**Background**
We need a riding lawn tractor for owners of large gardens: a front-engined ride-on mower that throws its clippings to the right. It is sold through dealers and built at 100,000 a year.

**Goals**
- Cut at least 950 mm in one pass, leaving no uncut strip.
- Cutting height set from the seat, from 45 mm or lower to 95 mm or higher, in at least four settings.
- Top speed at least 7.5 km/h, and 4 km/h or less for rough grass, changed on the move; reverse as well.
- Turning radius at most 3.2 m at the middle of the rear axle, with at most 1.5 turns of the wheel from lock to lock.
- All four wheels stay on the ground over a 70 mm bump.
- Petrol for about an hour: at least 5 litres.
- Filler and engine reached without tools.

**Constraints**
- Driver up to 100 kg; 350 N on a pedal; slopes up to 10 degrees, driving and parked.
- At most 2.0 m long, 1.2 m high and 220 kg.
- Safety standard: blade tips at most 96.5 m/s; blades stop within 5 s of release; no start unless the drive and blades are disengaged; the engine stops when the driver leaves the seat.
- Wet grass, dust and unheated sheds; 500 hours of use.
- Engine under group contract: 13 kW petrol, vertical shaft, governed at 3,300 rpm, 34 kg. Its crankshaft is 25.4 mm with a 6.35 mm key and a 7/16-20 thread; it stands on four M10 screws on a 140 mm square.
- Cost ex works: 900 euros, engine included.
- We are a volume maker of garden machinery with moulding, casting, press, machining, forging, welding, heat treatment and coating shops. Suppliers cover powder metal, springs, bearings, hydraulics, tyres, belts, chains and electrics.

---

**What the lawn and the driver ask**

Machine and driver weigh about 180 + 100 kg, or 2,750 N. A 10 degree slope takes 2,750 × sin 10° = 477 N at the tyres, which is 119 N·m on a 250 mm wheel radius. I design the axle drive for 250 N·m, the seat for 1,100 N and the pedal for 400 N.

**1. Where the blades go**

The mowing deck hangs between the axles. It is 722 mm long, so ahead of the front tyres it would bring the machine to 250 + 1,465 + 722 = 2,437 mm, over the limit. Between the axles the whole tractor is about 1,790 mm long on a 1,275 mm wheelbase.

**2. Two blades and the strip between them**

Two 539 mm blades cut 1,069 mm. Side by side, their tips need a gap, and that gap would stay uncut. Overlapping circles would need a toothed belt to keep them in time. I set the left spindle 128 mm ahead instead: the tips pass 5.6 mm apart, yet going straight their paths overlap by 9 mm.

Engine and spindle pulleys have the same groove, so the blades turn at 3,300 rpm: π × 0.539 m × 55 /s = 93 m/s. Each blade is 4 mm 42CrMo4, hardened, on a 13 mm hexagon. The deck shell is 2 mm steel, deep drawn, with sloping walls.

The blade lever pulls a swinging idler that tightens the belt. On release, a spring slackens the belt and presses a brake pad on each spindle pulley. The arm's pivot is a short slot, so both pads bear.

**3. A deck that rises level**

Setting each deck wheel by hand would mean leaving the seat. Two rear arms and one front arm, all with 315 mm between pivots, form a parallelogram. A hand lever turns a cross shaft whose 90 mm cranks lift the rear arms through links. Five notches, 15 degrees apart, give 37 to 108 mm under the blade.

**4. Changing speed on the move, at this price**

A hydrostatic drive would do it, but takes too much of the 900 euros. A stepped gearbox is cheap but must stop to change. I choose two V-belts with a variator between them: a double pulley whose middle sheave slides. The pedal swings the variator forward; the long belt rides out, the short belt sinks and the tractor slows. The last 3 degrees slacken the long belt and close a disc brake.

With the belts taken 3 mm below their backs, top speed is 3,300 × 29.4/43.0 × 67.7/87.7 × 14/42 × 11/69 = 93 rpm at the wheels, or 8.7 km/h. After about 15 degrees of swing it is 3.5 km/h. On the slope at top speed the short belt pulls only 119 / 18.8 / 0.0877 = 72 N.

**5. Reverse and the rear axle**

One bevel pinion turns two bevel gears in opposite directions, and a sliding dog collar picks one or neither. Reverse is therefore as fast as forward, too fast for a child behind the tractor: a switch on the speed selector must cut the ignition in reverse unless the selector is set to 3.5 km/h or less. The 11-tooth spur pinion then drives a 69-tooth gear on a bought differential. At 250 N·m its teeth carry 250 / 0.0863 = 2,900 N, about 240 MPa on 14 mm of face, and 115 MPa on the slope. Hardened sintered steel bears some 250 MPa in fatigue; pitting of the flanks is still to be worked out. The housing is die-cast A380 aluminium, split through the horizontal shafts so that the gear train drops in.

**6. Front wheels that follow the ground**

A fixed axle would lift a wheel, and separate suspension costs more joints. One folded 4 mm beam rocks 6 degrees each way on a centre bolt: 800 × sin 6° = 84 mm between the wheels. A bump under a rear wheel asks more of it, as the rear track is narrower: 716 × sin 6° = 75 mm.

Each stub axle is one bent 20 mm S355 rod. With up to 40 % of the weight in front, a wheel carries 550 N at 110 mm from the kingpin: 60 N·m, or 77 MPa, and 231 MPa in a threefold bump.

A 12-tooth pinion turns a 52-tooth sector 44 degrees each way, which is 1.06 turns in all. The tie arms point at the middle of the rear axle, so the inner wheel turns more.

**7. One folded frame**

The frame is a single 3 mm S235 channel, 360 mm wide and 78 mm deep. The driver's whole 1,100 N near mid-wheelbase gives 345 N·m, about 33 MPa at the section through the cable slot. Even machine and driver together, 2,750 N at that place, would give 83 MPa against a yield of 235. At 5 mm it would weigh some 10 kg more for nothing. Seat box, axle brackets and footboard support are welded to it.

**8. Body, tank and access**

Hood, grille, fender and dash are 1 mm DC01 pressings, since 100,000 a year pays for dies. They need open walls, generous radii and holes pierced after drawing. Hood and grille tip forward together by 68 degrees; a rear hinge would bring the hood up under the steering wheel. The tank is blown in HDPE, 96 × 310 × 220 mm outside, and holds about 5.7 litres. The seat tilts 60 degrees to uncover the battery.

**9. Sharing pieces to hold the cost**

One spindle housing serves both blades and the variator, so 300,000 a year come from the same tooling. Its upper bearing seat is 0.5 mm deeper than the bearing, so the nut clamps the spacer and not the balls. All six bearings are sealed 6203.

**Making**

- Most brackets and arms: 3 and 4 mm mild steel, stamped and folded. One thickness each, holes clear of bends.
- Rims and pulleys: pressed halves, welded.
- Levers, pedal and stub axles: bent S355 rod, with one bend radius in each piece.
- Pinions, transaxle gears and dog collar: sintered, in shapes that leave the die along one axis (the collar's groove is turned afterwards), then hardened. The steering sector is stamped from C45 and hardened.
- Spindle and gear shafts: headed from 23MnB4 bar.
- Hood cover, chute and steering support: moulded PP. Steering wheel: PP-GF30. Even walls and draft.
- Housings: die cast, with the spindle bearing seats machined.
- Bought: engine, muffler, differential, brake caliper, tyres, belts, bearings, bushes, seals, cables, electrics and screws.

**Assembly**

1. Weld and coat the frame; fit solenoid, tensioner arm and battery.
2. Close the greased transaxle on sealant and bolt it up; add variator and short belt.
3. Fit front axle, knuckles and steering gear.
4. Add tank shelf, engine, pulleys, muffler and shield.
5. Fit lift arms, blade lever, fender, shift lever, lift shaft and handle.
6. Fit pedal, long belt, tank, dash, steering wheel and seat.
7. Build the deck on the bench, hang it and wind on its belt.
8. Fit the wheels, then the hood; test brakes and interlocks.

**Check against the brief**

- Cut: width met, 1,069 mm. No uncut strip: met going straight, with 9 mm of overlap; missed in right turns tighter than about 7 m, where up to 6 mm stays uncut. The left spindle must move further ahead and inward, by an amount to be worked out at full right lock; that narrows the cut and lengthens the deck, so the wheelbase must grow too, or the left front tyre strikes the deck at full left lock.
- Height: met, 37 to 108 mm in five notches.
- Speed: met by calculation, 8.7 and 3.5 km/h, the same in reverse until the selector's switch is fitted.
- Turning radius: met as drawn; the worse side is 1,275 / tan 27.6° + 290 = 2.73 m, to be worked out again for the longer wheelbase. Lock to lock: met, 1.06 turns.
- Bump: met, 75 mm under a rear wheel and 84 mm under a front one, against 70.
- Tank: met, 5.7 litres. Access without tools: met, the hood tips by hand.
- Driver: the seat is designed for 1,100 N, but the strength of its pan, pivots and springs isn't shown yet and needs a load test; the rear axles are to be tested (below).
- Pedal: the rod meets it, with about 193 MPa against 355 at 400 N on the pad's outer end; the pedal arm's weld sits at that section, so its fatigue life is to be worked out; the cables it pulls are to be tested.
- Slope: 119 N·m is within the 250 N·m design load; tyre grip and the parking brake are to be tested.
- Size: met, about 1,790 mm long and 1,070 mm high; the 2.0 m limit lets the wheelbase grow by 210 mm at most. Mass: about 180 kg by estimate, to be weighed.
- Tip speed: met at 3,300 rpm, 93 m/s against 96.5. Blade stopping time: to be tested.
- Interlocks: the circuit provides them. The key starts the engine only with the pedal down and the blades off, and an empty seat grounds the ignition. To be tested.
- Wet, dust and 500 hours: to be tested.
- Engine: met; hub, key, screw and bolt pattern suit it.
- Cost: not costed, so the 900 euros stay open until parts and labour are added up, before release. The belt variator, the folded frame and the shared housings serve it.

Trade-offs I accept, save where a change is named:

- The lock is uneven. The inner wheel turns 27.6 degrees to the right and 33.9 to the left, and in a right turn the outer wheel reaches only 24.5.
- Tip speed passes the limit at about 3,400 rpm, so the governor setting must be checked on every engine.
- With as much as two thirds of the weight at the rear, each 20 mm axle sees 920 N × 133 mm = 122 N·m at the bush's mouth. That is about 155 MPa, reversing every turn, so it needs a fatigue test. A threefold bump makes it 465 MPa and a broken axle sheds its wheel, so the axles must be ordered in quenched and tempered 42CrMo4, which yields at about 750 MPa but costs more.
- The 5.6 mm between the blade tips leaves little room for a bent blade, and tips that meet throw steel; the left spindle's move must widen this gap too. The model below has none of these changes yet, and the spindle, the wheelbase, the axle steel and the selector's switch hold up its release; the reverse switch it does have only cuts the ignition while the blades are on.
- A hood dropped open can twist its hinge brackets. This stays open: the hood needs a check strap or damper, which isn't in the model yet, and until then it must be lowered by hand.

design.py (build123d, millimetres) builds the pieces and their assembly, and ends with product, the parts list, where each made piece names the folder of its shop programs. Its other words: bodies: what moves as one, the first standing still; joins: how the copies of a body hold; joints: a tree, each at 0 in the pose drawn; stops: copies that meet at the end of a range; loops: pins that close a linkage; couples: gears, screws, belts and cables; followers: pushed along until they touch; rolls: how it runs on the floor; springs: their two ends; cables: drawn only; order: each copy with the way it comes from, and how far; show: about six seconds of the product at work; along: threaded on before the wire is fixed; pushed: stays until it is moved on; bends: pressed aside as the other moves; seat: steadied by a rider; carries: the load of its use; yearly: how many are made in a year; spec: the ratings, loads, sizes and flows of such a product. Part 1 of 4:

FILE: design.py
from functools import cache
from itertools import pairwise
from math import acos, atan2, cos, degrees, hypot, pi, radians, sin, tan

from build123d import *

# The origin lies on the floor under the middle of the rear axle; +x is forward, +y the driver's left.
X, Y, Z, SIDES = Vector(1, 0, 0), Vector(0, 1, 0), Vector(0, 0, 1), (-1, 1)

# Sheet, holes and play
SKIN, SHELL, PLATE, LINK, PLAY = 1, 2, 3, 4, 0.3
M8, M6, CLEAR, SMALL_CLEAR, TAP_CLEAR, TAP_PILOT, SHEET_PILOT = 8, 6, 9, 6.6, 5.3, 3.8, 4.8  # tapped, clearance and pilot holes
PIVOT, PIVOT_BOLT, SHOULDER = 12.3, 8.3, LINK + 2 * PLAY  # holes for a shoulder screw's shoulder and thread, and the shoulder's length
HEX, HOOK, CONDUIT, ROD_EYE, POST = 13, 6.5, 8.2, 10.3, 10  # drive hexagon; holes for a cable's eye, its adjuster and a rod's end; spring post

# Wheels: radius, width, bead seat radius, rim width
WHEELBASE, FRONT_Y, REAR_Y, FRONT_WHEEL, REAR_WHEEL = 1275, 400, 358, (190, 152, 76.2, 118), (250, 200, 101.6, 170)
FRONT_Z, AXLE_Z, FRONT_HUB, REAR_HUB = FRONT_WHEEL[0], REAR_WHEEL[0], (337, 407), (318, 378)
RIM_RADII, RIM_BORE, VALVE_HOLE = [9, 7, 7, 7], 30.2, 8.8
RIM_CONE, CONE_RADII = [(0, 9), (22, 9), (55, 1)], [9, 9]  # the rear halves part toward the hub and brace it

# Frame
FRAME_Z, FRAME_Y, FRAME_LOW, FRAME_X, BOX_X = 390, 180, 312, (-45, 1190), (-113, 270)
BOX_Y, BATTERY_X, BATTERY_ROD_Y, STEP_X, FLOOR_SCREWS = FRAME_Y + PLATE, 25, 101, 774, [(546, -107), (546, 107)]
BRACKET_HOLE, BRACKET_PITCH, BRAKE_CONDUIT, LEFT, RIGHT = 16, 18, (-84, 313), (-200, 0), (0, 200)
GROMMETS, CABLE_SLOT, FUSE, TORQUE_X, TORQUE_BOLTS = [(730, 140), (890, 140)], (600, 364), (-75, 560), 220, [(170, 328), (196, 328)]
MOUNT_SCREWS, MOUNT_BOSS, SOLENOID = [(x, s * 200) for s in SIDES for x in (-27, 27)], 22, (-75, 470)
SHELF_Z, SHELF_SCREW, DASH_SCREWS, TANK_X, TANK = 503, (835, 368), [(765, 470), (792, 430)], 822, (96, 310, 220)

# Front axle and steering
KINGPIN_Y, KINGPIN_Z, KINGPIN_TOP, BEAM_Z, BEAM_WIDTH, ROCK_Z, ROCK, ROCK_STOP = 290, (239, 355), 377, (245, 345), 38, 295, 6, 120
BEAM_BOLTS, CHEEK = [(y, ROCK_Z) for y in (0, -ROCK_STOP, ROCK_STOP)], BEAM_WIDTH / 2 + 2.2
TIE_ARM, TIE_Z, ARM_BALL, ARM_Z, ARM_HEIGHT, BALL_HEIGHT = (-90, 20), KINGPIN_Z[0] - 3.2 - LINK, (25, 90), KINGPIN_Z[1] + 3 + PLAY, 16, 22
CROSS_Z, COTTER_Y = ARM_Z + ARM_HEIGHT / 2, FRONT_HUB[1] + 8.5
COLUMN = Plane((600, 0, 1007), x_dir=(cos(radians(17)), 0, sin(radians(17))), z_dir=(-sin(radians(17)), 0, cos(radians(17))))
DASH_TOP, GEAR_PLATE, SHAFT_ENDS, SHAFT_HEX, JOURNAL = COLUMN.offset(-204), COLUMN.offset(-590), (-590, -64), 14, (-130, -110)
MODULE, SHIFT, STEERING_TEETH, SECTOR_ARM, SECTOR_STOP, LOCK = 2.5, 0.4, (12, 52), 70, 38, 44
SECTOR_Y = -MODULE * sum(STEERING_TEETH) / 2
REAR_BALL = GEAR_PLATE.from_local_coords((0, SECTOR_Y - SECTOR_ARM, PLAY + LINK + BALL_HEIGHT))
FRONT_BALL = Vector(WHEELBASE + ARM_BALL[0], ARM_BALL[1] - KINGPIN_Y, ARM_Z + ARM_HEIGHT + BALL_HEIGHT)
DRAG = Plane(REAR_BALL, x_dir=FRONT_BALL - REAR_BALL, z_dir=(FRONT_BALL - REAR_BALL).cross(Z.cross(FRONT_BALL - REAR_BALL)))
RIM_R, SPOKES, SUPPORT_SCREWS = 165, (80, 180, 280), [(0, -58), (0, 58)]

# Drive; belts are width, height and half the groove angle, sheaves root and rim radius, belt and bore
ENGINE_X, ENGINE_BOLTS, CRANK_SEAT, CRANK_END, EXHAUST = 1040, [(a * 70, b * 70) for a in SIDES for b in SIDES], 360, 310, (1350, -50)
DRIVE_BELT, DECK_BELT, LIP = (16, 9, 13), (13, 8, 19), 3
SHEAVES = {"engine": (22, 34, DRIVE_BELT, 35.2), "variator": (36, 72, DRIVE_BELT, 22.3), "input": (56, 91, DRIVE_BELT, 0),
           "middle": (36, 72, DRIVE_BELT, 25.95), "mowing": (48, 77, DECK_BELT, 35.2), "spindle": (48, 77, DECK_BELT, 0)}
# The first 15 degrees of the variator's swing slow the tractor from 8.7 to 3.5 km/h; the last 3 leave the long belt 13 slack.
VARIATOR_X, VARIATOR_SWING, BELT_STRETCH, GROOVE_GAP, MIDDLE_WIDTH = 282, 18, 2, 11.4, 20.7
VARIATOR_PIVOT, VARIATOR_STOP, VARIATOR_EYE, VARIATOR_HEEL = ((VARIATOR_X + x, y) for x, y in ((0, -150), (30, 110), (0, 130), (-45, 105)))
VARIATOR_Z, SHORT_Z, MOWING_Z = FRAME_Z + PLAY + LINK, 373, 238
LONG_Z, HUB_END, MAIN_ANCHOR = SHORT_Z - MIDDLE_WIDTH - GROOVE_GAP / 2, 336, (-20, 130)
IDLER_R, IDLER_HUB, TENSIONER, TENSIONER_PIVOT, TENSIONER_EYE, TENSIONER_ANCHOR = 38, 41, (208, -122), (100, -135), (140, -60), (385, -80)
PEDAL, PEDAL_D, PEDAL_ARM, BRAKE_ARM, PEDAL_LEAN, PEDAL_SWING = (927, 367), 18, 120, 75, 45, 40
PEDAL_ROD = [(0, -FRAME_Y - SHELL - PLAY, 0), (0, 290, 0), (15, 290, 150), (15, 430, 150)]
KEEPER = [(0, 0, 0), (0, 0, -57), (50, 0, -75), (50, 0, -168)]

# Transaxle, about the rear axle
SPUR_TEETH, BEVEL_TEETH, SPUR_Y, BULL_SCREWS, DOG_R, DOG, THROW = (11, 69), (14, 42), (52, 68), 34, 16, (7, 4), 5.3
LAY_X, BEVEL_FACES, PINION_FACES, CASE_WALL, CASE_FLANGE, CASE_Y = MODULE * sum(SPUR_TEETH) / 2, (17, 27.8), (39.2, 56), 4, 6, 222
FORK_X, DETENT_Y, DISC_Y, TOWER = 170, 26, -62, (58.2, SHORT_Z - AXLE_Z - SHELL - 2.2)
BUSH_GROOVES, SEAL = (-39, 88), (26.3, 19.6, CASE_Y - 21, CASE_Y - 17)  # each half axle runs in two bushes, the inner one with its flange in a groove, and a lip seal
CASE_SCREWS, CALIPER_SCREWS = [(-62, -15), (-108, 62), (-30, 105), (45, 100), (142, 68), (45, -48), (201, 0)], [(150, -47), (172, -47)]

# Deck: two 539 blades cut 1069 (42 inches)
SPINDLES, BLADE, DECK_FLOOR, DECK_TOP, DECK_Z = [(545, -264), (673, 266)], (539, 56, 4), 176, 192, 218
DECK_PROFILE = [(0, DECK_FLOOR + 1), (132, DECK_FLOOR + 1), (150, DECK_TOP - 1), (272, DECK_TOP - 1), (275, 48), (297, 48)]
DECK_RADII, DECK_TURN = [10, 10, 42, 7], -degrees(atan2(SPINDLES[1][0] - SPINDLES[0][0], SPINDLES[1][1] - SPINDLES[0][1]))
DISCHARGE, COVER_PROFILE = [(-600, 0), (-500, 0), (-500, 176), (-508, 184), (-600, 184)], [(0, 59), (89, 59), (95, 0.5), (120, 0.5)]
COVER_SCREWS, SPINDLE_SCREWS = [Vector(110, 0).rotate(Axis.Z, a) for a in (25, 155)], [Vector(36, 0).rotate(Axis.Z, a) for a in (0, 120, 240)]
BEARINGS, BEARING_WIDTH, BEARING_SEAT, BOSS, BLADE_SEAT = (-114, 0), 12, 39.97, 12, -120  # 6203 ball bearings, from the housing's flange
SEAT_RELIEF = 0.5  # under the upper outer ring, so that the nut clamps the spacer and not the balls
DECK_IDLERS, IDLER_SPACER, BRAKE_PIVOT, PAD_ANGLES, PAD_HEIGHT = [(650, -110), (735, 75)], 17, (660, 20), (100, 295), 26
# The idler arm tightens the belt after 18 degrees in the lowest notch, 15 in the second and 6 in the highest; a spring in the cable takes the rest.
BRAKE_EYE, BRAKE_ANCHOR, CABLE_POST, ENGAGE, ENGAGE_LOW = (636, 86), (497, 20), (653, -70), 15, 18
PADS = [Vector(c) + Vector(SHEAVES["spindle"][1] + LIP + 10.12, 0).rotate(Axis.Z, a) for c, a in zip(SPINDLES, PAD_ANGLES)]
BRACE, BRAKE_FLOAT, PAD_PIN = (80, 80), 1, 8  # the fixed idler's brace, long and wide; the arm floats each way so that both pads press
BRAKE_Z, HINGE_Y, HINGE_Z, HINGE_EARS, GUSSETS, CHUTE_SLOPE = DECK_FLOOR + SHELL + PLAY, -470, 228, (462, 650), (410, 466.8, 530, 600, 645.2), 0.36

# Deck lift and hand levers
ARM_PIVOTS, ARM_LENGTH, ARM_TAIL, ARM_SLOPE = [(709, 340), (1174, 326)], 315, 70, 18.5
HANGER_FOOT = 75, 50  # it spans the deck's raised rim
LIFT, CRANK, HANDLE_Y, HANDLE_SWING, NOTCH_STEP, GATE_Y = (120, 503), 90, -338, 10, 15, (-327, -307)
NOTCHES = (214, 6.6), (186, 6.3), (154.7, 7.3), (118.8, 8.4), (75.3, 10.1)  # x and half width
ARM_WAY = Vector(-cos(radians(ARM_SLOPE)), 0, -sin(radians(ARM_SLOPE)))
HANGER_PINS = [Vector(x, 0, z) + ARM_WAY * ARM_LENGTH for x, z in ARM_PIVOTS]
LINK_TOP, LINK_FOOT = Vector(LIFT[0] + CRANK, 0, LIFT[1]), HANGER_PINS[0] + ARM_WAY * ARM_TAIL
ARM_Y, CRANK_Y, LINK_Y, LINK_LENGTH = FRAME_Y + PLAY, 192, 215, (LINK_TOP - LINK_FOOT).length
LIFT_LINK = [(0, 0, ARM_Y - 7), (0, 0, LINK_Y), (LINK_LENGTH, 0, LINK_Y), (LINK_LENGTH, 0, CRANK_Y - 7)]
LINK_COTTERS = [(x, y + LINK / 2 + s * 3.8) for x, y in ((0, ARM_Y), (LINK_LENGTH, CRANK_Y)) for s in SIDES]
LIFT_HANDLE = [(-15, 0, 0), (66, 0, 0), (66, 0, 152), (60, -108, 180), (48, -112, 272)]
# The blade lever and the shift lever; the blade cable's post ends 6 degrees past dead centre, so its spring holds the lever on.
LEVER_PIVOTS, LEVER_ANGLES, LEVER_SHEETS, STOP_ANGLES, STOP_R, BLADE_SWING, SHIFT_SWING = [(75, 503), LIFT], (160, 100), (LINK, PLATE), (220, 165), 33, 85, 22
POST_ANGLE, POST_R, PAST_CENTRE = 185, 96, 6
LEVER_STOPS = [(x + STOP_R * cos(radians(angle)), z + STOP_R * sin(radians(angle))) for (x, z), angle in zip(LEVER_PIVOTS, STOP_ANGLES)]
LEVER_PLATES = [Plane((x, y, z), X.rotate(Axis.Y, -angle), -Y) for (x, z), y, angle in zip(LEVER_PIVOTS, (-BOX_Y, BOX_Y + PLATE), LEVER_ANGLES)]
BLADE_ROOT, SHIFT_ROOT = ([plate.from_local_coords((r, 0, z)) for r in (40, 84)] for plate, z in zip(LEVER_PLATES, (LINK + 5, -5)))
BLADE_LEVER = [*BLADE_ROOT, (BLADE_ROOT[1].X, -271, BLADE_ROOT[1].Z), (85, -271, 626), (-33, -271, 690), (-57, -271, 760)]
SHIFT_LEVER = [*SHIFT_ROOT, (215, 292, SHIFT_ROOT[1].Z - 16), (254, 292, 760)]

# Seat
SEAT_Z, SEAT_PIVOT, MOUNT_Y, MOUNT_BOLTS, SEAT_SPRINGS, BACK_LEAN = 715, (260, 682), 110, (131, 215), [(3, -141), (3, 141)], 0.2
PAN_Z, SEAT_SWING, SEAT_SCREWS, SEAT_SWITCH = SEAT_Z - PLATE, 60, [(x, s * 70) for x in (110, 220) for s in SIDES], (45, 0)
SEAT_ROWS = [  # the face's x and z at the centre and on the bolster; the rim's x, y and z; the underside's x and z
    ((356, 760), (354, 760), (346, 204, 760), None), ((353, 800), (342, 800), (336, 214, 760), (334, SEAT_Z)),
    ((325, 822), (322, 822), (315, 220, 760), (310, SEAT_Z)), ((285, 820), (285, 822), (285, 224, 760), (280, SEAT_Z)),
    ((266, 818), (266, 850), (255, 224, 760), (250, SEAT_Z)), ((112, 806), (116, 858), (115, 218, 765), (110, SEAT_Z)),
    ((92, 804), (94, 826), (70, 214, 770), (50, SEAT_Z)), ((40, 805), (66, 832), (5, 210, 785), (-25, SEAT_Z)),
    ((30, 850), (52, 858), (-8, 208, 835), (-39, 785)), ((26, 870), (50, 884), (-12, 206, 860), (-50, 840)),
    ((10, 945), (40, 952), (-24, 204, 920), (-62, 900)), ((2, 965), (8, 968), (-34, 198, 945), (-68, 930)),
    ((-32, 994), (-26, 986), (-56, 190, 956), (-70, 945)), ((-76, 970), (-75, 966), (-73, 172, 963), None)]

# Body panels are cages of points for the left half, row by row, with a blend at each inner row and column.
WELL_Z, TUNNEL_Z, SEAM_X, HOOD_Z, HOOD_SLOPE, FULL = 619, 395, 1275, 822, 5, 999
FENDER_ROWS = [  # centre line, edge of well or tunnel, inner and outer edge of the wing, bead, lip
    [(-40, 0, WELL_Z), (-95, 0, WELL_Z), (-118, 0, 655), (-152, 0, 652), (-180, 0, 580), (-184, 0, 560)],
    [(-30, 0, WELL_Z), (-95, 130, WELL_Z), (-118, 145, 655), (-152, 170, 652), (-180, 190, 580), (-184, 190, 560)],
    [(-20, 0, WELL_Z), (-95, 178, WELL_Z), (-116, 198, 655), (-140, 295, 648), (-166, 330, 578), (-169, 333, 558)],
    [(0, 0, WELL_Z), (0, 182, WELL_Z), (0, 205, 657), (-15, 345, 646), (-35, 374, 572), (-35, 378, 552)],
    [(150, 0, WELL_Z), (150, 190, WELL_Z), (150, 216, 656), (135, 362, 638), (114, 388, 565), (110, 392, 545)],
    [(240, 0, WELL_Z), (240, 194, WELL_Z), (245, 220, 626), (215, 364, 592), (204, 392, 540), (195, 396, 522)],
    [(302, 0, WELL_Z), (302, 196, WELL_Z), (300, 222, 592), (265, 360, 545), (257, 394, 508), (245, 398, 492)],
    [(334, 0, 563), (334, 198, 563), (330, 223, 538), (305, 360, 490), (305, 399, 465), (290, 403, 452)],
    [(398, 0, 451), (398, 200, 451), (385, 224, 435), (350, 364, 415), (357, 404, 408), (340, 408, 395)],
    [(430, 0, TUNNEL_Z), (430, 204, TUNNEL_Z), (425, 224, 350), (410, 372, 350), (414, 410, 362), (405, 415, 338)],
    [(490, 0, TUNNEL_Z), (490, 206, TUNNEL_Z), (490, 224, 350), (490, 376, 350), (490, 414, 362), (490, 420, 335)],
    [(740, 0, TUNNEL_Z), (740, 206, TUNNEL_Z), (740, 224, 350), (740, 376, 350), (740, 414, 362), (740, 420, 335)],
    [(820, 0, TUNNEL_Z), (820, 206, TUNNEL_Z), (820, 224, 350), (830, 365, 350), (862, 395, 362), (866, 400, 335)],
    [(868, 0, TUNNEL_Z), (868, 200, TUNNEL_Z), (873, 206, 366), (879, 213, 360), (897, 228, 364), (903, 233, 337)],
    [(872, 0, TUNNEL_Z), (878, 0, TUNNEL_Z), (885, 0, 366), (892, 0, 360), (916, 0, 364), (922, 0, 337)]]
RIB_PANEL, RIBS, FLOOR_PANEL = Plane((334, 0, 563), x_dir=(4, 0, -7), z_dir=(7, 0, 4)), (10, 48, 86, 124), (572, 212, 270)
HOOD_ROWS = [  # x, the shoulder's drop, then y and z of the upper wall's foot, the crease and the lower edge
    (650, 24, (206, 828), (230, 806), (250, 470)), (950, 20, (204, 768), (230, 738), (275, 470)),
    (1200, 17, (200, 708), (216.4, 685), (302.4, 470)), (SEAM_X, 16, (200, 692), (222, 670), (302, 470))]
HOOD_SIDE = [(SEAM_X - 0.5, 900), (716, 900), (658, 765), (718, 582), (860, 506), (1050, 492), (SEAM_X - 0.5, 510)]
HOOD_TOP = Plane((SEAM_X, 0, HOOD_Z)).rotated((0, HOOD_SLOPE, 0))
COVER, COVER_BOSSES = Plane(HOOD_TOP.from_local_coords((-512, 0, 0)), HOOD_TOP.x_dir, HOOD_TOP.z_dir), [(x, s * 40) for x in (45, 300) for s in SIDES]
COVER_ROWS = [(8, 58, 124), (130, 84, 150), (300, 100, 164), (425, 88, 158)]  # x, half width of the ribbed top and of the rim
COVER_RIBS, RIB_PITCH, COVER_WALL, COVER_RISE = (62, 70, 76, 80, 83, 86, 88, 89, 90, 90, 89, 87), 29, 2.5, 0.055  # half lengths
GRILLE_RINGS = [  # the front's x, z, half width and bow; the corner's x; the side's y, z and x
    (1412, 800, 135, 18, 1372, 200, 806, 1335), (1472, 692, 145, 16, 1432, 200, 692, 1345),
    (1487, 678, 170, 18, 1445, 222, 670, 1350), (1524, 516, 195, 20, 1478, 286, 510, 1400),
    (1538, 498, 200, 16, 1490, 293, 490, 1435), (1538, 430, 200, 16, 1490, 293, 428, 1435)]
BANDS, BAND_HEIGHT, BAND_DEPTH, VENT, VENT_PITCH, BUMPER_Y = (616, 552), 42, 4, (34, 24), 50, 293
LAMP_WINDOW, LAMP_RADII, REFLECTOR_X, BULBS, LENS_SCREWS = [(1560, 774), (1328, 764), (1328, 700), (1560, 700)], [0, 8, 35, 0], 1390, (75, 724), (32, 742)
HOOD_PIVOT, HOOD_SWING, GRILLE_SCREWS, EAR_Y, SHIELD_SCREW, SEAM_BOLTS = (1470, 445), 68, (1329, 1383), 170, (1380, 345), (-35, 35)
SEAM = [Plane((SEAM_X, s * 254, 590), x_dir=X, z_dir=(0, -s * 5, -2)).offset(SKIN) for s in SIDES]
DASH_RINGS = [(745, 868, 120, 0, 746, 192, 842, 748), (728, 868, 120, 0, 729, 191, 838, 732), (720, 830.4, 120, 0, 722, 193, 806, 730),
              (590, 790.6, 120, 0, 612, 194, 770, 675), (672, 500, 120, 0, 684, 183, 500, 725), (690, 380, 120, 0, 706, 183, 380, 745)]
DASH_SIDE, CONTROLS = [(560, 900), (736, 900), (742, 760), (838, 397), (560, 397)], [(-22, -88), (-22, 88)]
KEY_SWITCH = Plane((610.5, -60, 717.95), z_dir=(-290.6, 0, -82))


def blended(lines, radii):
    """Bezier points of polylines whose inner corners are blended by about these radii."""
    nets, radii = [[] for _ in lines], [0, *radii, 0]
    for k in range(len(radii) - 1):
        length = sum((line[k + 1] - line[k]).length for line in lines) / len(lines)
        start, end = (min(r, length) / length for r in radii[k:k + 2])
        shares = [start / (start + end)] if start + end > 0.95 else [start, (1 + start - end) / 2, 1 - end]
        for net, line in zip(nets, lines):
            net += [line[k] + (line[k + 1] - line[k]) * share for share in shares] + [line[k + 1]]
    return [net[:-1] for net in nets]


def cage(rows, along, across):
    """The net of a smooth surface over rows of points."""
    rows = blended([[Vector(p) for p in row] for row in rows], across)
    return list(zip(*blended(list(zip(*rows)), along)))


def shifted(net, depth):
    """The net of the parallel surface."""
    cells = {(i, j): (net[i + 1][j + 1] - net[i][j]).cross(net[i][j + 1] - net[i + 1][j]).normalized()
             for i in range(len(net) - 1) for j in range(len(net[0]) - 1)}

    def moved(i, j, point):
        near = [cells[key] for key in ((i, j), (i - 1, j), (i, j - 1), (i - 1, j - 1)) if key in cells]
        mean = sum(near, Vector()) / len(near)
        way = Vector(mean.X, mean.Y * (abs(point.Y) > 1e-6), mean.Z)
        return point + way.normalized() * depth * (2 - way.length)
    return [[moved(i, j, point) for j, point in enumerate(row)] for i, row in enumerate(net)]


def patches(net):
    return [Face.make_bezier_surface([row[j:j + 3] for row in net[i:i + 3]]) for i in range(0, len(net) - 1, 2) for j in range(0, len(net[0]) - 1, 2)]


def borders(net):
    """The net's four edges, less those on the centre plane."""
    edges = net[0], [row[-1] for row in net], net[-1][::-1], [row[0] for row in net[::-1]]
    return [edge for edge in edges if any(abs(point.Y) > 1e-6 for point in edge)]


def panel(outer, inner, both_sides=True):
    """The solid between two nets."""
    faces = patches(outer) + patches(inner)
    faces += [face for a, b in zip(borders(outer), borders(inner)) if a != b for face in patches([a, b])]
    return Solid(Shell(faces + [face.mirror(Plane.XZ) for face in faces if both_sides])).fix()


def outline(points, radius=0):
    """A closed outline, with a radius for all corners or one for each."""
    with BuildSketch() as sketch:
        with BuildLine():
            FilletPolyline(points, radius=radius, close=True) if radius else Polyline(points, close=True)
        make_face()
    return sketch.sketch

def band(points, thickness, radius=None):
    """The section of a bent sheet, from its middle line; bends have an inner radius of one thickness unless given."""
    with BuildSketch() as sketch:
        with BuildLine():
            FilletPolyline(points, radius=radius or 1.5 * thickness)
        trace(line_width=thickness)
    return sketch.sketch


def tangents(circles):
    """The straight runs round circles (x, y, radius), counter-clockwise, each with the arc after it; a negative radius is passed on its other side."""
    runs = []
    for (ax, ay, ar), (bx, by, br) in pairwise([*circles, circles[0]]):
        out = Vector(1, 0).rotate(Axis.Z, degrees(atan2(by - ay, bx - ax) - acos((ar - br) / hypot(bx - ax, by - ay))))
        runs.append(Edge.make_line(Vector(ax, ay) + out * ar, Vector(bx, by) + out * br))
    return [(a, Edge.make_tangent_arc(a @ 1, a % 1, b @ 0)) for a, b in pairwise([*runs, runs[0]])]


def eyes(*circles):
    """The outline of a link round these circles."""
    return Face(Wire([edge for pair in tangents(circles) for edge in pair]))


def slab(sketch, plane, start, end, taper=0):
    """A sketch extruded between two distances from a plane."""
    with BuildPart() as part:
        with BuildSketch(plane.offset(start)):
            add(sketch)
        extrude(amount=end - start, dir=plane.z_dir, taper=taper)
    return part.part


def across(sketch, half=600, y=0):
    """A side view (x, z) extruded to both sides of y."""
    return slab(sketch, Plane.XZ, -y - half, half - y)


def turned(profile, radius=0, arc=360):
    """A profile (radius, z), as points or as a sketch, revolved about z."""
    with BuildPart() as part:
        with BuildSketch(Plane.XZ):
            add(outline(profile, radius) if isinstance(profile, list) else profile)
        revolve(axis=Axis.Z, revolution_arc=arc)
    return part.part


def steps(start, *sections):
    """The profile of a stepped shaft from (diameter, end) sections."""
    ends = [start, *(end for _, end in sections)]
    return [(0, start), *((d / 2, z) for (d, _), span in zip(sections, pairwise(ends)) for z in span), (0, ends[-1])]


def tube(outer, bore, start, end):
    return turned([(bore / 2, start), (outer / 2, start), (outer / 2, end), (bore / 2, end)])


def hexagon_corners(flats):
    return [(flats / 3 ** 0.5 * cos(k * pi / 3), flats / 3 ** 0.5 * sin(k * pi / 3)) for k in range(6)]


def hexagon(flats, start, end):
    return slab(outline(hexagon_corners(flats)), Plane.XY, start, end)


def rod(points, diameter, radius):
    with BuildPart() as part:
        with BuildLine():
            path = FilletPolyline(points, radius=radius)
        with BuildSketch(Plane(points[0], z_dir=Vector(points[1]) - points[0])):
            Circle(diameter / 2)
        sweep(path=path)
    return part.part


def holes(plane, diameter, points, span=(-600, 600)):
    """Cuts round holes square to a plane out of the part being built."""
    add([Solid.make_cylinder(diameter / 2, span[1] - span[0], Plane(plane.from_local_coords((*p, span[0])), z_dir=plane.z_dir))
         for p in ((Vector(p).X, Vector(p).Y) for p in points)], mode=Mode.SUBTRACT)


def oblong(x, y, length, width, radius):
    return [(x + a * length / 2, y + b * width / 2, radius) for a, b in ((-1, -1), (1, -1), (1, 1), (-1, 1))]


def pierce(cuts):
    """Cuts a pressing's round holes (diameter, place, direction) and windows (corners with radii, plane, span)."""
    for shape, place, way in cuts:
        if isinstance(shape, list):
            add(slab(outline([p[:2] for p in shape], [p[2] for p in shape]), place, *way), mode=Mode.SUBTRACT)
        else:
            holes(Plane(place, z_dir=way), shape, [(0, 0)], (-12, 12))


def arc_slot(centre, pin, start, end):
    """The slot for a shoulder screw at pin that runs clockwise about centre, from start to end."""
    reach = Vector(pin) - centre
    short = degrees(0.2 / reach.length)  # the slot has play at its sides, not at its ends
    with BuildSketch() as slot:
        with BuildLine(mode=Mode.PRIVATE):
            path = CenterArc(centre, reach.length, degrees(atan2(reach.Y, reach.X)) - end + short, end - start - 2 * short)
        SlotArc(path.edge(), PIVOT + PLAY)
    return slot.sketch


def tooth(teeth, shift, flare=0):
    """One involute tooth along x, 20 degrees, with 0.2 of backlash."""
    pitch, angle = MODULE * teeth / 2, radians(20)
    root, tip, base = pitch - MODULE * (1.25 - shift), pitch + MODULE * (1 + shift), pitch * cos(angle)

    def flank(r, side):
        roll = acos(min(base / r, 1))
        half = (pi / 2 + 2 * shift * tan(angle) - 0.2 / MODULE) / teeth + tan(angle) - angle - tan(roll) + roll
        return r * cos(half), side * r * sin(half)
    low = max(base, root - 0.5)
    with BuildSketch() as sketch:
        with BuildLine():
            for side in SIDES:
                ThreePointArc([flank(r, side) for r in (low, (low + tip) / 2, tip)])
            Line(flank(tip, -1), flank(tip, 1))
            Polyline(flank(low, -1), *[(root - 1.5, flank(low, side)[1] + side * flare) for side in SIDES], flank(low, 1))
        make_face()
    return sketch.sketch.face()


def gear(teeth, shift, start=0, count=None):
    with BuildSketch() as sketch:
        Circle(MODULE * (teeth / 2 - 1.25 + shift))
        with PolarLocations(0, count or teeth, start, 360 * (count or teeth) / teeth):
            add(tooth(teeth, shift))
    return sketch.sketch


def at(point, way=Z, x=None):
    """The place of a copy whose z points along way."""
    return Location(Plane(point, x_dir=x, z_dir=way))


def beside(point, y, side, outward=1):
    """The place at (x, z) on one side of the tractor, with z pointing outward or inward."""
    x, z = (point.X, point.Z) if isinstance(point, Vector) else point
    return at((x, side * y, z), Y * side * outward, X)


# Fender, hood, grille and dash
@cache
def fender_net():
    bead = lambda wing, top: Vector(top) + Vector(wing[0] - top[0], wing[1] - top[1]).normalized() * 14
    return cage([[*row[:4], bead(row[3], row[4]), *row[4:]] for row in FENDER_ROWS], [FULL] * 12 + [14], [14, 16, 22, 6, 6])


def fender_beads():
    """The outside and inside of the four ribs and, last, of the sunk floor panel."""
    floor = Plane((FLOOR_PANEL[0], 0, TUNNEL_Z - SKIN), x_dir=X, z_dir=-Z)
    forms = [(RIB_PANEL, x, 18, 330, 8.5, 3) for x in RIBS] + [(floor, 0, *FLOOR_PANEL[1:], 20, TUNNEL_Z - SKIN - FRAME_Z)]
    shape = lambda x, length, width, r, less: outline([p[:2] for p in oblong(x, 0, length - 2 * less, width - 2 * less, 0)], r - less)
    return [(slab(shape(*size, 0), plane, -SKIN / 2, high, 62), slab(shape(*size, -0.7), plane, -2 * SKIN, high - SKIN, 62)) for plane, *size, high in forms]


GATE = [(NOTCHES[-1][0] - NOTCHES[-1][1] - 4, GATE_Y[1], 6), (sum(NOTCHES[0]) + 1, GATE_Y[1], 6),
        *[(x + a * half, y, r) for x, half in NOTCHES
          for a, y, r in ((1, GATE_Y[0], 3), (1, HANDLE_Y - 6.2, 6), (-1, HANDLE_Y - 6.2, 6), (-1, GATE_Y[0], 3))][1:-1]]
SEAT_HOLES = [(x, s * MOUNT_Y - 18) for s in SIDES for x in MOUNT_BOLTS] + SEAT_SPRINGS
BATTERY_WINDOW = oblong(BATTERY_X, 0, 146, 216, 10)
FENDER_CUTS = [*[(shape, Plane.XY, (500, 700)) for shape in (GATE, oblong(136, -271, 276, 15, 7), oblong(208, 291, 110, 22, 10), BATTERY_WINDOW)],
               *[(CLEAR, (*p, WELL_Z), Z) for p in SEAT_HOLES], *[(CLEAR, (*p, FRAME_Z), Z) for p in FLOOR_SCREWS]]


def make_fender():
    with BuildPart() as fender:
        add(panel(fender_net(), shifted(fender_net(), -SKIN)))
        add([outside for outside, _ in fender_beads()])
        add([inside for _, inside in fender_beads()], mode=Mode.SUBTRACT)
        add(slab(outline([(692, -190), (950, -190), (950, 199), (692, 199)], 40), Plane.XY, 300, 450), mode=Mode.SUBTRACT)
        pierce(FENDER_CUTS)
    return fender.part


@cache
def hood_net():
    top = lambda x: HOOD_Z + (SEAM_X - x) * tan(radians(HOOD_SLOPE))
    rows = [[(x, 0, top(x)), (x, 176, top(x)), (x, 199.5, top(x) - drop), *[(x, *p) for p in side]] for x, drop, *side in HOOD_ROWS]
    return cage(rows, [FULL, 35], [8, 14, 8, 5])


HOOD_CUTS = [*[(oblong(850 + 30 * k, s * 45, 16, 60, 5), Plane.XY, (800, 900)) for k in range(7) for s in SIDES],  # air inlets
             *[(TAP_CLEAR, COVER.from_local_coords(p), COVER.z_dir) for p in COVER_BOSSES]]


def make_hood():
    with BuildPart() as hood:
        add(panel(hood_net(), shifted(hood_net(), -SKIN)))
        add(across(outline(HOOD_SIDE, [0, 0, 60, 120, 400, 1200, 0])), mode=Mode.INTERSECT)
        pierce(HOOD_CUTS)
    return hood.part


def cover_top(x):
    return 15 + COVER_RISE * x


@cache
def cover_net():
    rows = [[(x, 0, cover_top(x)), (x, top, cover_top(x)), (x, top + 8, cover_top(x) + 4), (x, rim - 9, 12), (x, rim, 2.4)] for x, top, rim in COVER_ROWS]
    rear = [(0, y, 2.4) for y in (0, 58, 66, 108, 118)]
    front = [(452, 0, 24), (452, 70, 24), (456, 78, 24), (472, 88, 11), (478, 94, 2.4)]
    return cage([rear, *rows, front], [6, FULL, FULL, 32], [4, 4, 6])


def cover_ribs():
    top = Plane((0, 0, cover_top(0)), x_dir=(1, 0, COVER_RISE), z_dir=(-COVER_RISE, 0, 1))
    pads = [(32 + RIB_PITCH * k, RIB_PITCH - 6, half - 9) for k, half in enumerate(COVER_RIBS)] + [(385, 22, 66)]
    return [slab(outline([p[:2] for p in oblong(x, 0, length, 2 * half, 0)], 4), top, -1, 1.5, 10) for x, length, half in pads]


def boss(length):
    """A drafted screw boss that stands on z = 0, with its pilot hole."""
    return turned([(TAP_PILOT / 2, 0), (4.2, 0), (4.2 + length * 0.01, length), (TAP_PILOT / 2 - length * 0.009, length)])


def cover_bosses():
    return [boss(cover_top(x) - COVER_WALL / 2).moved(Pos(x, y)) for x, y in COVER_BOSSES]


def make_hood_cover():
    with BuildPart() as cover:
        add(panel(cover_net(), shifted(cover_net(), -COVER_WALL)))
        add(cover_ribs() + cover_bosses())
    return cover.part


def ring(x, z, half, bow, corner, y, side_z, side_x, end, shares=(0, 0.45, 0.95, 0.98, 1.02)):
    """A level row of the grille or dash: bowed front, corner, straight side."""
    front = [(x - bow * f * f, half * f, z) for f in shares]
    return [Vector(p) for p in (*front, (corner, y - (y - half) / 4, z), (side_x, y, side_z), (end, y, side_z))]


@cache
def grille_net():
    rings, bands = [ring(*r, SEAM_X) for r in GRILLE_RINGS], []
    upper, lower = rings[2:4]
    for z in BANDS:
        for below, depth in ((-4, 0), (2, BAND_DEPTH), (BAND_HEIGHT - 2, BAND_DEPTH), (BAND_HEIGHT + 4, 0)):
            share = (upper[0].Z - z - BAND_HEIGHT / 2 + below) / (upper[0].Z - lower[0].Z)
            bands.append([a + (b - a) * share - X * depth * (k < 3) for k, (a, b) in enumerate(zip(upper, lower))])
    top = [(SEAM_X, 176 * k / 7, HOOD_Z) for k in range(8)]
    return cage([top, *rings[:3], *bands, *rings[3:]], [30, 7, 6, *[4] * 8, 5, 12], [FULL, 4, 4, FULL, FULL, 25])


GRILLE_CUTS = [*[(oblong(k * VENT_PITCH, z + 3, *VENT, 5), Plane.YZ, (1450, 1560)) for z in BANDS for k in range(-3, 4)],
               *[(SMALL_CLEAR, (x, s * BUMPER_Y, HOOD_PIVOT[1]), Y) for x in GRILLE_SCREWS for s in SIDES]]


def make_grille():
    with BuildPart() as grille:
        add(panel(grille_net(), shifted(grille_net(), -SKIN)))
        add(slab(outline([(-215, 420), (215, 420), (190, 452), (-190, 452)], 4), Plane.YZ, 1450, 1560), mode=Mode.SUBTRACT)
        add(across(outline(LAMP_WINDOW, LAMP_RADII)), mode=Mode.SUBTRACT)
        pierce(GRILLE_CUTS)
    return grille.part


@cache
def lens_nets():
    brow = grille_net()[2:9]
    return shifted(brow, 1), shifted(brow, -1.5)


def lens_outline():
    return across(outline([(x + 1, z + (1 if z < 730 else -1)) for x, z in LAMP_WINDOW], LAMP_RADII))


def lens_bosses():
    bosses = []
    for side in SIDES:
        start = Vector(REFLECTOR_X, side * LENS_SCREWS[0], LENS_SCREWS[1])
        point, normal = min(panel(*lens_nets()).find_intersection_points(Axis(start, X)), key=lambda hit: hit[0].X)
        bosses.append(boss(70).moved(at(start, X)).split(Plane(point - normal, z_dir=normal)))
    return bosses


def make_lens():
    with BuildPart() as lens:
        add(panel(*lens_nets()))
        add(lens_outline(), mode=Mode.INTERSECT)
        add(lens_bosses())
    return lens.part


def make_reflector():
    half = [(1280, 198.5), (1310, 198.5), (REFLECTOR_X - 0.5, 112)]
    with BuildPart() as reflector:
        add(slab(band(half + [(x, -y) for x, y in half[::-1]], SKIN), Plane.XY, 702, 762))
        holes(Plane.YZ, 20, [(s * BULBS[0], BULBS[1]) for s in SIDES], (1380, 1400))
        holes(Plane.YZ, TAP_CLEAR, [(s * LENS_SCREWS[0], LENS_SCREWS[1]) for s in SIDES], (1380, 1400))
    return reflector.part


def make_seam_angle():
    with BuildPart() as angle:
        add(across(band([(24, SHELL / 2), (SHELL / 2, SHELL / 2), (SHELL / 2, 28)], SHELL), 50))
        holes(Plane.YZ, SMALL_CLEAR, [(y, 17) for y in SEAM_BOLTS])
    return angle.part


def make_hood_bracket():
    side, lug = BUMPER_Y - SKIN - PLATE / 2, EAR_Y + PLAY + PLATE / 2 + 0.5
    with BuildPart() as bracket:
        add(slab(band([(1312, side), (1405, side), (1405, lug), (HOOD_PIVOT[0] + 40, lug)], PLATE), Plane.XY, -15, 15))
        holes(Plane.XZ, SMALL_CLEAR, [(x, 0) for x in GRILLE_SCREWS])
        holes(Plane.XZ, PIVOT, [(HOOD_PIVOT[0], 0)])
    return bracket.part


@cache
def dash_net():
    rings = [ring(*r, end, (0, 1)) for r, end in zip(DASH_RINGS, (760, 760, 760, 760, 850, 850))]
    rings[0][-1], rings[-1][-1] = rings[0][-1] - Z * 2, rings[-1][-1] + Z * 10  # beyond the trim line
    return cage(rings, [7, 4, 10, 20], [8, FULL, 20])


DASH_CUTS = [*[(d, DASH_TOP.from_local_coords(p), COLUMN.z_dir) for d, places in ((20, [(0, 0)]), (TAP_CLEAR, SUPPORT_SCREWS), (36, CONTROLS)) for p in places],
             (28, KEY_SWITCH.origin, KEY_SWITCH.z_dir), *[(SMALL_CLEAR, (x, s * FRAME_Y, z), Y) for x, z in DASH_SCREWS for s in SIDES]]


def make_dash():
    with BuildPart() as dash:
        add(panel(dash_net(), shifted(dash_net(), SKIN)))
        add(across(outline(DASH_SIDE, 4)), mode=Mode.INTERSECT)
        pierce(DASH_CUTS)
    return dash.part


# Seat
@cache
def seat_nets():
    face, back = [], []
    for (x, z), (bx, bz), rim, under in SEAT_ROWS:
        w, seam = rim[1] / 224, 3 * (z < 880 and under is not None)
        face.append([(x - seam, 0, z - seam), (x, 4, z), (x, 10, z), (x, 122 * w, z), (x, 134 * w, z), (bx, 150 * w, bz), (bx, rim[1] - 7, bz), rim])
        back.append([*[(under[0], y * w, under[1]) for y in (0, 4, 10, 122, 134, 160, 195)], rim] if under else face[-1])
    return [cage(rows, [FULL] * 12, [FULL] * 6) for rows in (face, back)]


def seat_pockets():  # for the screws and the switch
    return [Pos(*p, SEAT_Z) * turned([(0, -5), (r, -5), (r - 0.6, depth), (0, depth)]) for r, depth, places in ((9.5, 14, SEAT_SCREWS), (16, 28, [SEAT_SWITCH])) for p in places]


def make_seat():
    with BuildPart() as seat:
        add(panel(*seat_nets()))
        add(seat_pockets(), mode=Mode.SUBTRACT)
    return seat.part


def make_seat_pan():
    x, z = SEAT_ROWS[7][3][0] + (BACK_LEAN - hypot(1, BACK_LEAN)) * PLATE / 2, SEAT_Z - PLATE / 2
    with BuildPart() as pan:
        add(across(band([(300, z), (x, z), (x - BACK_LEAN * 200, z + 200)], PLATE, 8), 162))
        holes(Plane.XY.offset(z), CLEAR, SEAT_SCREWS)
        holes(Plane.XY.offset(z), 28, [SEAT_SWITCH])
    return pan.part


PLATE_Y = MOUNT_Y - PLATE / 2 - 0.8


def make_pivot_plate():
    y, z = PLATE_Y - PLATE / 2, PAN_Z - PLATE / 2
    with BuildPart() as plate:
        add(slab(band([(-y, 660), (-y, z), (y, z), (y, 660)], PLATE), Plane.YZ, 70, 280))
        add(across(outline([(70, 720), (70, 692), (245, 664), (280, 664), (280, 720)], [0, 4, 10, 12, 0])), mode=Mode.INTERSECT)
        with BuildSketch(Plane.XY.offset(PAN_Z)), Locations(SEAT_SCREWS):
            SlotOverall(50, CLEAR)  # the seat slides to suit the driver
        extrude(amount=-PLATE, mode=Mode.SUBTRACT)
        holes(Plane.XZ, PIVOT_BOLT, [SEAT_PIVOT])
    return plate.part


def make_seat_mount():
    x, z = SEAT_PIVOT[0], SEAT_PIVOT[1] - WELL_Z
    nose = Vector(30, PAN_Z - SEAT_PIVOT[1] - 7).rotate(Axis.Z, -SEAT_SWING)  # the tilted pan lands on it
    with BuildPart() as mount:
        add(slab(band([(-32, PLATE / 2), (0, PLATE / 2), (0, 90)], PLATE), Plane.YZ, 112, x + 50))
        with BuildSketch(mode=Mode.PRIVATE) as side:
            add(outline([(112, -1), (245, -1), (245, 25), (x + 12, z - 12), (x - 8, z + 14), (112, 22)], [0, 0, 6, 0, 0, 5]))
            add(eyes((x, z, 18), (x + nose.X, z + nose.Y, 7)))
        add(across(side.sketch), mode=Mode.INTERSECT)
        holes(Plane.XY, CLEAR, [(x, -18) for x in MOUNT_BOLTS])
        holes(Plane.XZ, PIVOT, [(x, z)])
    return mount.part


def make_spring_seat():
    return turned([(4.5, 0), (11, 0), (11.2, 5), (15, 5), (24, 0), (28, 0), (28, 1.5), (17, 8), (11.25, 8), (11.13, 20), (9.2, 20), (9, 3), (4.5, 3)])


def make_spring(outer, wire, length):
    return tube(outer, outer - 2 * wire, 0, length)


# Frame
def channel(plane, half, top, low, thickness, start, end):
    """A U that is open toward -y of the plane, by its outside sizes."""
    a, b = half - thickness / 2, top - thickness / 2
    return slab(band([(-a, low), (-a, b), (a, b), (a, low)], thickness), plane, start, end)


def make_frame():
    with BuildPart() as frame:
        add(channel(Plane.YZ, FRAME_Y, FRAME_Z, FRAME_LOW, PLATE, *FRAME_X))
        with BuildSketch(Plane.XY.offset(FRAME_Z)):
            with Locations((VARIATOR_X + 21, -3)):
                SlotOverall(152, 104)
            with Locations((TENSIONER[0] - 2, TENSIONER[1] + 7)):
                RectangleRounded(32, 56, 12)
            add(arc_slot(VARIATOR_PIVOT, VARIATOR_STOP, -BELT_STRETCH, VARIATOR_SWING))
        extrude(amount=-PLATE, mode=Mode.SUBTRACT)
        with BuildSketch(Plane.XZ), Locations(CABLE_SLOT):
            SlotOverall(70, 22)
        extrude(amount=-FRAME_Y, mode=Mode.SUBTRACT)
        holes(Plane.XY, 90, [(ENGINE_X, 0)])
        holes(Plane.XY, 22, GROMMETS)
        holes(Plane.XY, 30, [(LAY_X, 0)])  # clears the input shaft and its nut
        holes(Plane.XY, 44, [(789, 0)])  # reaches the steering shaft's screw
        holes(Plane.XY, 11, [(ENGINE_X + x, y) for x, y in ENGINE_BOLTS])
        holes(Plane.XY, CLEAR, FLOOR_SCREWS)
        holes(Plane.XY, PIVOT_BOLT, [VARIATOR_PIVOT, TENSIONER_PIVOT])
        holes(Plane.XY, SMALL_CLEAR, [(BATTERY_X, s * BATTERY_ROD_Y) for s in SIDES])
        holes(Plane.XZ, PIVOT_BOLT, ARM_PIVOTS[:1])
        holes(Plane.XZ, PIVOT_BOLT, ARM_PIVOTS[1:], LEFT)
        holes(Plane.XZ, CLEAR, [SHELF_SCREW, *TORQUE_BOLTS, (1013, 326), (1056, 326), (1158, 326)])
        holes(Plane.XZ, PEDAL_D + PLAY, [PEDAL])
    return frame.part

def make_seat_box():
    with BuildPart() as box:
        add(channel(Plane.YZ, BOX_Y, WELL_Z - SKIN, 345, PLATE, *BOX_X))
        pierce([(BATTERY_WINDOW, Plane.XY, (600, 630))])
        holes(Plane.XY.offset(WELL_Z), CLEAR, SEAT_HOLES)
        holes(Plane.XY.offset(WELL_Z), 26, [TENSIONER_PIVOT])  # reaches the tensioner's screw
        holes(Plane.XZ, 26.1, [LIFT])
        holes(Plane.XZ, PIVOT_BOLT, [LEVER_PIVOTS[0], LEVER_STOPS[0]], RIGHT)
        for diameter, points in ((PIVOT_BOLT, LEVER_STOPS[1:]), (16, [FUSE]), (SMALL_CLEAR, [(SOLENOID[0], SOLENOID[1] + s * 30) for s in SIDES])):
            holes(Plane.XZ, diameter, points, LEFT)
    return box.part


def make_hitch_plate():
    x, half = BOX_X[0] + 8, [(60, 190), (60, 212), (FRAME_Y, 285), (FRAME_Y, 600)]
    with BuildPart() as plate:
        add(across(band([(x, 600), (x, 330), (x - 30, 300), (x - 30, 200), (x - 90, 200)], PLATE), FRAME_Y))
        add(slab(outline(half + [(-y, z) for y, z in half[::-1]]), Plane.YZ, -300, 0), mode=Mode.INTERSECT)
        holes(Plane.XY, 16, [(x - 66, 0)])
    return plate.part


def make_axle_mount():
    y, z = FRAME_Y - PLATE - LINK / 2, AXLE_Z + MOUNT_BOSS + LINK / 2
    with BuildPart() as mount:
        add(slab(band([(y, 350), (y, z), (CASE_Y - 4, z)], LINK), Plane.YZ, -42, 42))
        holes(Plane.XY, CLEAR, MOUNT_SCREWS[2:])
    return mount.part


def make_torque_bracket():  # holds the transaxle's nose, and the conduits of the brake and shift cables
    x, z = TORQUE_X - LINK / 2, AXLE_Z - CASE_FLANGE - LINK / 2
    side = [(155, 236), (208, 236), (208, 252), (TORQUE_X + 1, 252), (TORQUE_X + 1, 325), (208, 325), (208, 342), (155, 342)]
    with BuildPart() as bracket:
        add(channel(Plane.XY.rotated((0, 0, -90)), FRAME_Y - PLATE, TORQUE_X, 150, LINK, 230, 350))
        add(across(outline(side, [8, 4, 0, 0, 0, 0, 4, 8])), mode=Mode.INTERSECT)
        add(across(band([(x, 260), (x, z), (191, z)], LINK), 40))
        holes(Plane.XY.offset(z), SMALL_CLEAR, CASE_SCREWS[-1:], (-LINK, LINK))
        holes(Plane.XZ, CLEAR, TORQUE_BOLTS)
        holes(Plane.XZ, CONDUIT, [(FORK_X, AXLE_Z)], LEFT)
        holes(Plane.YZ, CONDUIT, [BRAKE_CONDUIT])
    return bracket.part


def make_step_support():  # runs under the frame from footboard to footboard
    half = [(FRAME_Y, FRAME_LOW), (FRAME_Y, 350 - SKIN), (355, 350 - SKIN), (355, 280)]
    with BuildPart() as support:
        add(channel(Plane(origin=(0, 0, 0), x_dir=X, z_dir=Y), 22, -289, -360, LINK, -360, 360))
        add(slab(outline(half + [(-y, z) for y, z in half[::-1]], [0, 4, 6, 0, 0, 6, 4, 0]), Plane.YZ, -30, 30), mode=Mode.INTERSECT)
    return support.part


def make_cable_bracket():
    with BuildPart() as bracket:
        add(across(band([(20, PLATE / 2), (-PLATE / 2, PLATE / 2), (-PLATE / 2, BRACKET_HOLE + 10)], PLATE), BRACKET_PITCH, BRACKET_PITCH / 2))
        holes(Plane.YZ, CONDUIT, [(y, BRACKET_HOLE) for y in (0, BRACKET_PITCH)])
    return bracket.part


def make_axle_support():
    with BuildPart() as support:
        add(channel(Plane.XY.rotated((0, 0, -90)), FRAME_Y - PLATE, WHEELBASE - CHEEK, 1184, PLATE, 262, 380))
        holes(Plane.YZ, 12.5, BEAM_BOLTS, (1200, 1300))
    return support.part


HOOD_STOP = Vector(HOOD_PIVOT) + Vector(28, -21.05).rotate(Axis.Z, -HOOD_SWING)


def make_pivot_bracket():
    x, top = WHEELBASE + CHEEK, FRAME_Z + LINK / 2
    with BuildPart() as bracket:
        add(channel(Plane.XY.rotated((0, 0, 90)), EAR_Y, -x, -1500, LINK, 262, 470))
        add(across(outline([(x - 1, 262), (x + 16, 262), (1432, 352), (1488, 400), (1488, 462), (1452, 462), (1400, 378), (x - 1, 378)], [0, 5, 20, 10, 14, 10, 10, 0])), mode=Mode.INTERSECT)
        add(across(band([(1160, top), (x + LINK / 2, top), (x + LINK / 2, 370)], LINK), 155))
        holes(Plane.YZ, 16.3, BEAM_BOLTS, (x - 1, x + 5))
        holes(Plane.XZ, PIVOT_BOLT, [HOOD_PIVOT, HOOD_STOP])
        holes(Plane.XZ, CLEAR, [SHIELD_SCREW, (1329, 298)])
    return bracket.part


def make_muffler_shield():
    y, front = EAR_Y - LINK - SKIN / 2, 1466
    with BuildPart() as shield:
        add(slab(band([(1362, -y), (1398, -y), (front, -146), (front, 146), (1398, y), (1362, y)], SKIN, 4), Plane.XY, 222, 385))
        with BuildSketch(Plane.YZ.offset(front - 5)):
            with Locations([(44 * column - 110, 362 - 21 * row) for column in range(6) for row in range(6) if row < 5 or column in (0, 2, 3, 5)]):
                SlotOverall(30, 8)
            with Locations([(s * 66, 243) for s in SIDES]):
                RectangleRounded(52, 34, 4)
        extrude(amount=10, mode=Mode.SUBTRACT)
        holes(Plane.XZ, CLEAR, [SHIELD_SCREW])
    return shield.part


def make_tank_shelf():
    with BuildPart() as shelf:
        add(channel(Plane.YZ, FRAME_Y + SHELL, SHELF_Z, 340, SHELL, 740, 960))
        add(across(outline([(772, 510), (772, 490), (752, 486), (778, 352), (946, 350), (946, 382), (880, 394), (838, 410), (830, 470), (868, 488), (868, 510)],
                           [0, 3, 5, 6, 12, 12, 20, 20, 10, 4, 0])), mode=Mode.INTERSECT)
        holes(Plane.XZ, SHEET_PILOT, DASH_SCREWS)
        holes(Plane.XZ, CLEAR, [SHELF_SCREW])
        holes(Plane.XZ, PEDAL_D + PLAY, [PEDAL])
        holes(Plane.XY, 24, [(TANK_X, -100)])
    return shelf.part


def tank_form(less):
    with BuildPart() as form:
        with Locations((0, 0, less)):
            Box(*(size - 2 * less for size in TANK), align=(Align.CENTER, Align.CENTER, Align.MIN))
        fillet(form.edges(), 24 - less)
        with Locations((0, 0, TANK[2])):
            add(turned([(0, -10), (32 - less, -10), (32 - less, 9), (33 - less, 11), (33 - less, 24 + 2 * less), (0, 24 + 2 * less)]))
        fillet(form.edges(Select.NEW), 6 + less)
    return form.part


def make_tank():
    with BuildPart() as tank:
        add(tank_form(0))
        add(tank_form(2.5), mode=Mode.SUBTRACT)
        holes(Plane.XY, 14, [(0, -100)], (-1, 10))
    return tank.part


BATTERY_ROD = [(0, -BATTERY_ROD_Y, -16), (0, -BATTERY_ROD_Y, 163), (0, BATTERY_ROD_Y, 163), (0, BATTERY_ROD_Y, -16)]


def make_battery_tray():
    return channel(Plane(origin=(0, 0, 0), x_dir=X, z_dir=Y), 68, 0, -25, SHELL, -80, 80)


def make_battery_rod():
    return rod(BATTERY_ROD, 6, 9)


# Front axle and steering
def make_axle_beam():
    travel = ROCK_STOP * sin(radians(ROCK))
    with BuildPart() as beam:
        add(channel(Plane.XZ, BEAM_WIDTH / 2, BEAM_Z[1], BEAM_Z[0], LINK, -KINGPIN_Y - 3, KINGPIN_Y + 3))
        with BuildSketch(Plane.YZ):
            with Locations([(s * KINGPIN_Y, BEAM_Z[1]) for s in SIDES]):
                RectangleRounded(44, 26, 3)
            with Locations(BEAM_BOLTS[1:]):
                SlotCenterToCenter(2 * travel - 1.4, 18, rotation=90)
        extrude(amount=BEAM_WIDTH, both=True, mode=Mode.SUBTRACT)
        holes(Plane.YZ, 22.1, BEAM_BOLTS[:1])
    return beam.part


STUB_AXLE = [(0, 0, KINGPIN_TOP), (0, 0, FRONT_Z), (0, COTTER_Y + 8 - KINGPIN_Y, FRONT_Z)]
TIE_Y = KINGPIN_Y - TIE_ARM[1]
TIE_ROD = [(0, -TIE_Y, 12), (0, -TIE_Y, -22), (0, TIE_Y, -22), (0, TIE_Y, 12)]


def make_stub_axle():
    with BuildPart() as axle:
        add(rod(STUB_AXLE, 20, 30))
        holes(Plane.YZ, 8.2, [(0, CROSS_Z)])
        holes(Plane.YZ, 4.2, [(COTTER_Y - KINGPIN_Y, FRONT_Z)])
    return axle.part


def make_link(length, big=PIVOT, small=PIVOT, more=()):
    """A flat link along x, with a hole at each end and more (x, diameter) between."""
    with BuildPart() as link:
        add(slab(eyes((0, 0, big / 2 + 9), (length, 0, small / 2 + 9)), Plane.XY, 0, LINK))
        for x, diameter in ((0, big), (length, small), *more):
            holes(Plane.XY, diameter, [(x, 0)])
    return link.part


def make_tie_arm():
    return make_link(hypot(*TIE_ARM), 20.2)


def make_tie_rod():
    return rod(TIE_ROD, 12, 18)


def make_steering_arm():
    with BuildPart() as arm:
        with BuildSketch():
            add(eyes((0, 12, 15), (*ARM_BALL, 11)))
            with Locations((0, -4)):
                RectangleRounded(34, 44, 4)
            with Locations((0, -20)):
                Rectangle(3, 24, mode=Mode.SUBTRACT)
        extrude(amount=ARM_HEIGHT)
        holes(Plane.XY, 20.1, [(0, 0)])
        holes(Plane.XY, 10.4, [ARM_BALL])
        holes(Plane.YZ, 8.2, [(0, ARM_HEIGHT / 2)], (-18, 18))
    return arm.part


DRAG_LENGTH = (FRONT_BALL - REAR_BALL).length - 40


def make_drag_link():
    return tube(10, 0, 0, DRAG_LENGTH)


def make_gear_bracket():
    with BuildPart() as bracket:
        add(channel(Plane.YZ, 70, 0, -80, LINK, -28, 28).moved(Pos(0, -38)))
        split(bisect_by=Plane(GEAR_PLATE.to_local_coords(Vector(0, 0, FRAME_Z)), z_dir=(-COLUMN.z_dir.X, 0, COLUMN.z_dir.Z)))
        holes(Plane.XY, 20.3, [(0, 0)])
        holes(Plane.XY, PIVOT_BOLT, [(0, SECTOR_Y), (0, SECTOR_Y + SECTOR_STOP)])
    return bracket.part


def make_sector():
    teeth = STEERING_TEETH[1]
    with BuildPart() as sector:
        with BuildSketch():
            add(gear(teeth, -SHIFT, 90 - 7.5 * 360 / teeth, 16))
            add(outline([(-16, -20), (16, -20), (80, 36), (80, 80), (-80, 80), (-80, 36)], 10), mode=Mode.INTERSECT)
            add(eyes((0, 0, 22), (0, -SECTOR_ARM, 14)))
            add(arc_slot((0, 0), (0, SECTOR_STOP), -LOCK, LOCK), mode=Mode.SUBTRACT)
        extrude(amount=LINK)
        holes(Plane.XY, PIVOT, [(0, 0)])
        holes(Plane.XY, 10.4, [(0, -SECTOR_ARM)])
    return sector.part


def make_steering_pinion():
    with BuildPart() as pinion:
        add(slab(gear(STEERING_TEETH[0], SHIFT, -90), Plane.XY, 0.2, 16))
        add(tube(20, 0, -LINK - PLAY, 0.2))
        add(hexagon(SHAFT_HEX + 0.15, 0, 16), mode=Mode.SUBTRACT)
        holes(Plane.XY, CLEAR, [(0, 0)])
    return pinion.part


def make_steering_shaft():
    with BuildPart() as shaft:
        add(hexagon(SHAFT_HEX, *SHAFT_ENDS))
        for end in SHAFT_ENDS:
            holes(Plane.XY, M8, [(0, 0)], (end - 22, end + 22))
    return shaft.part


WHEEL_PARTING = [(0, -56), (46, -56), (150, -12), (220, -12)]
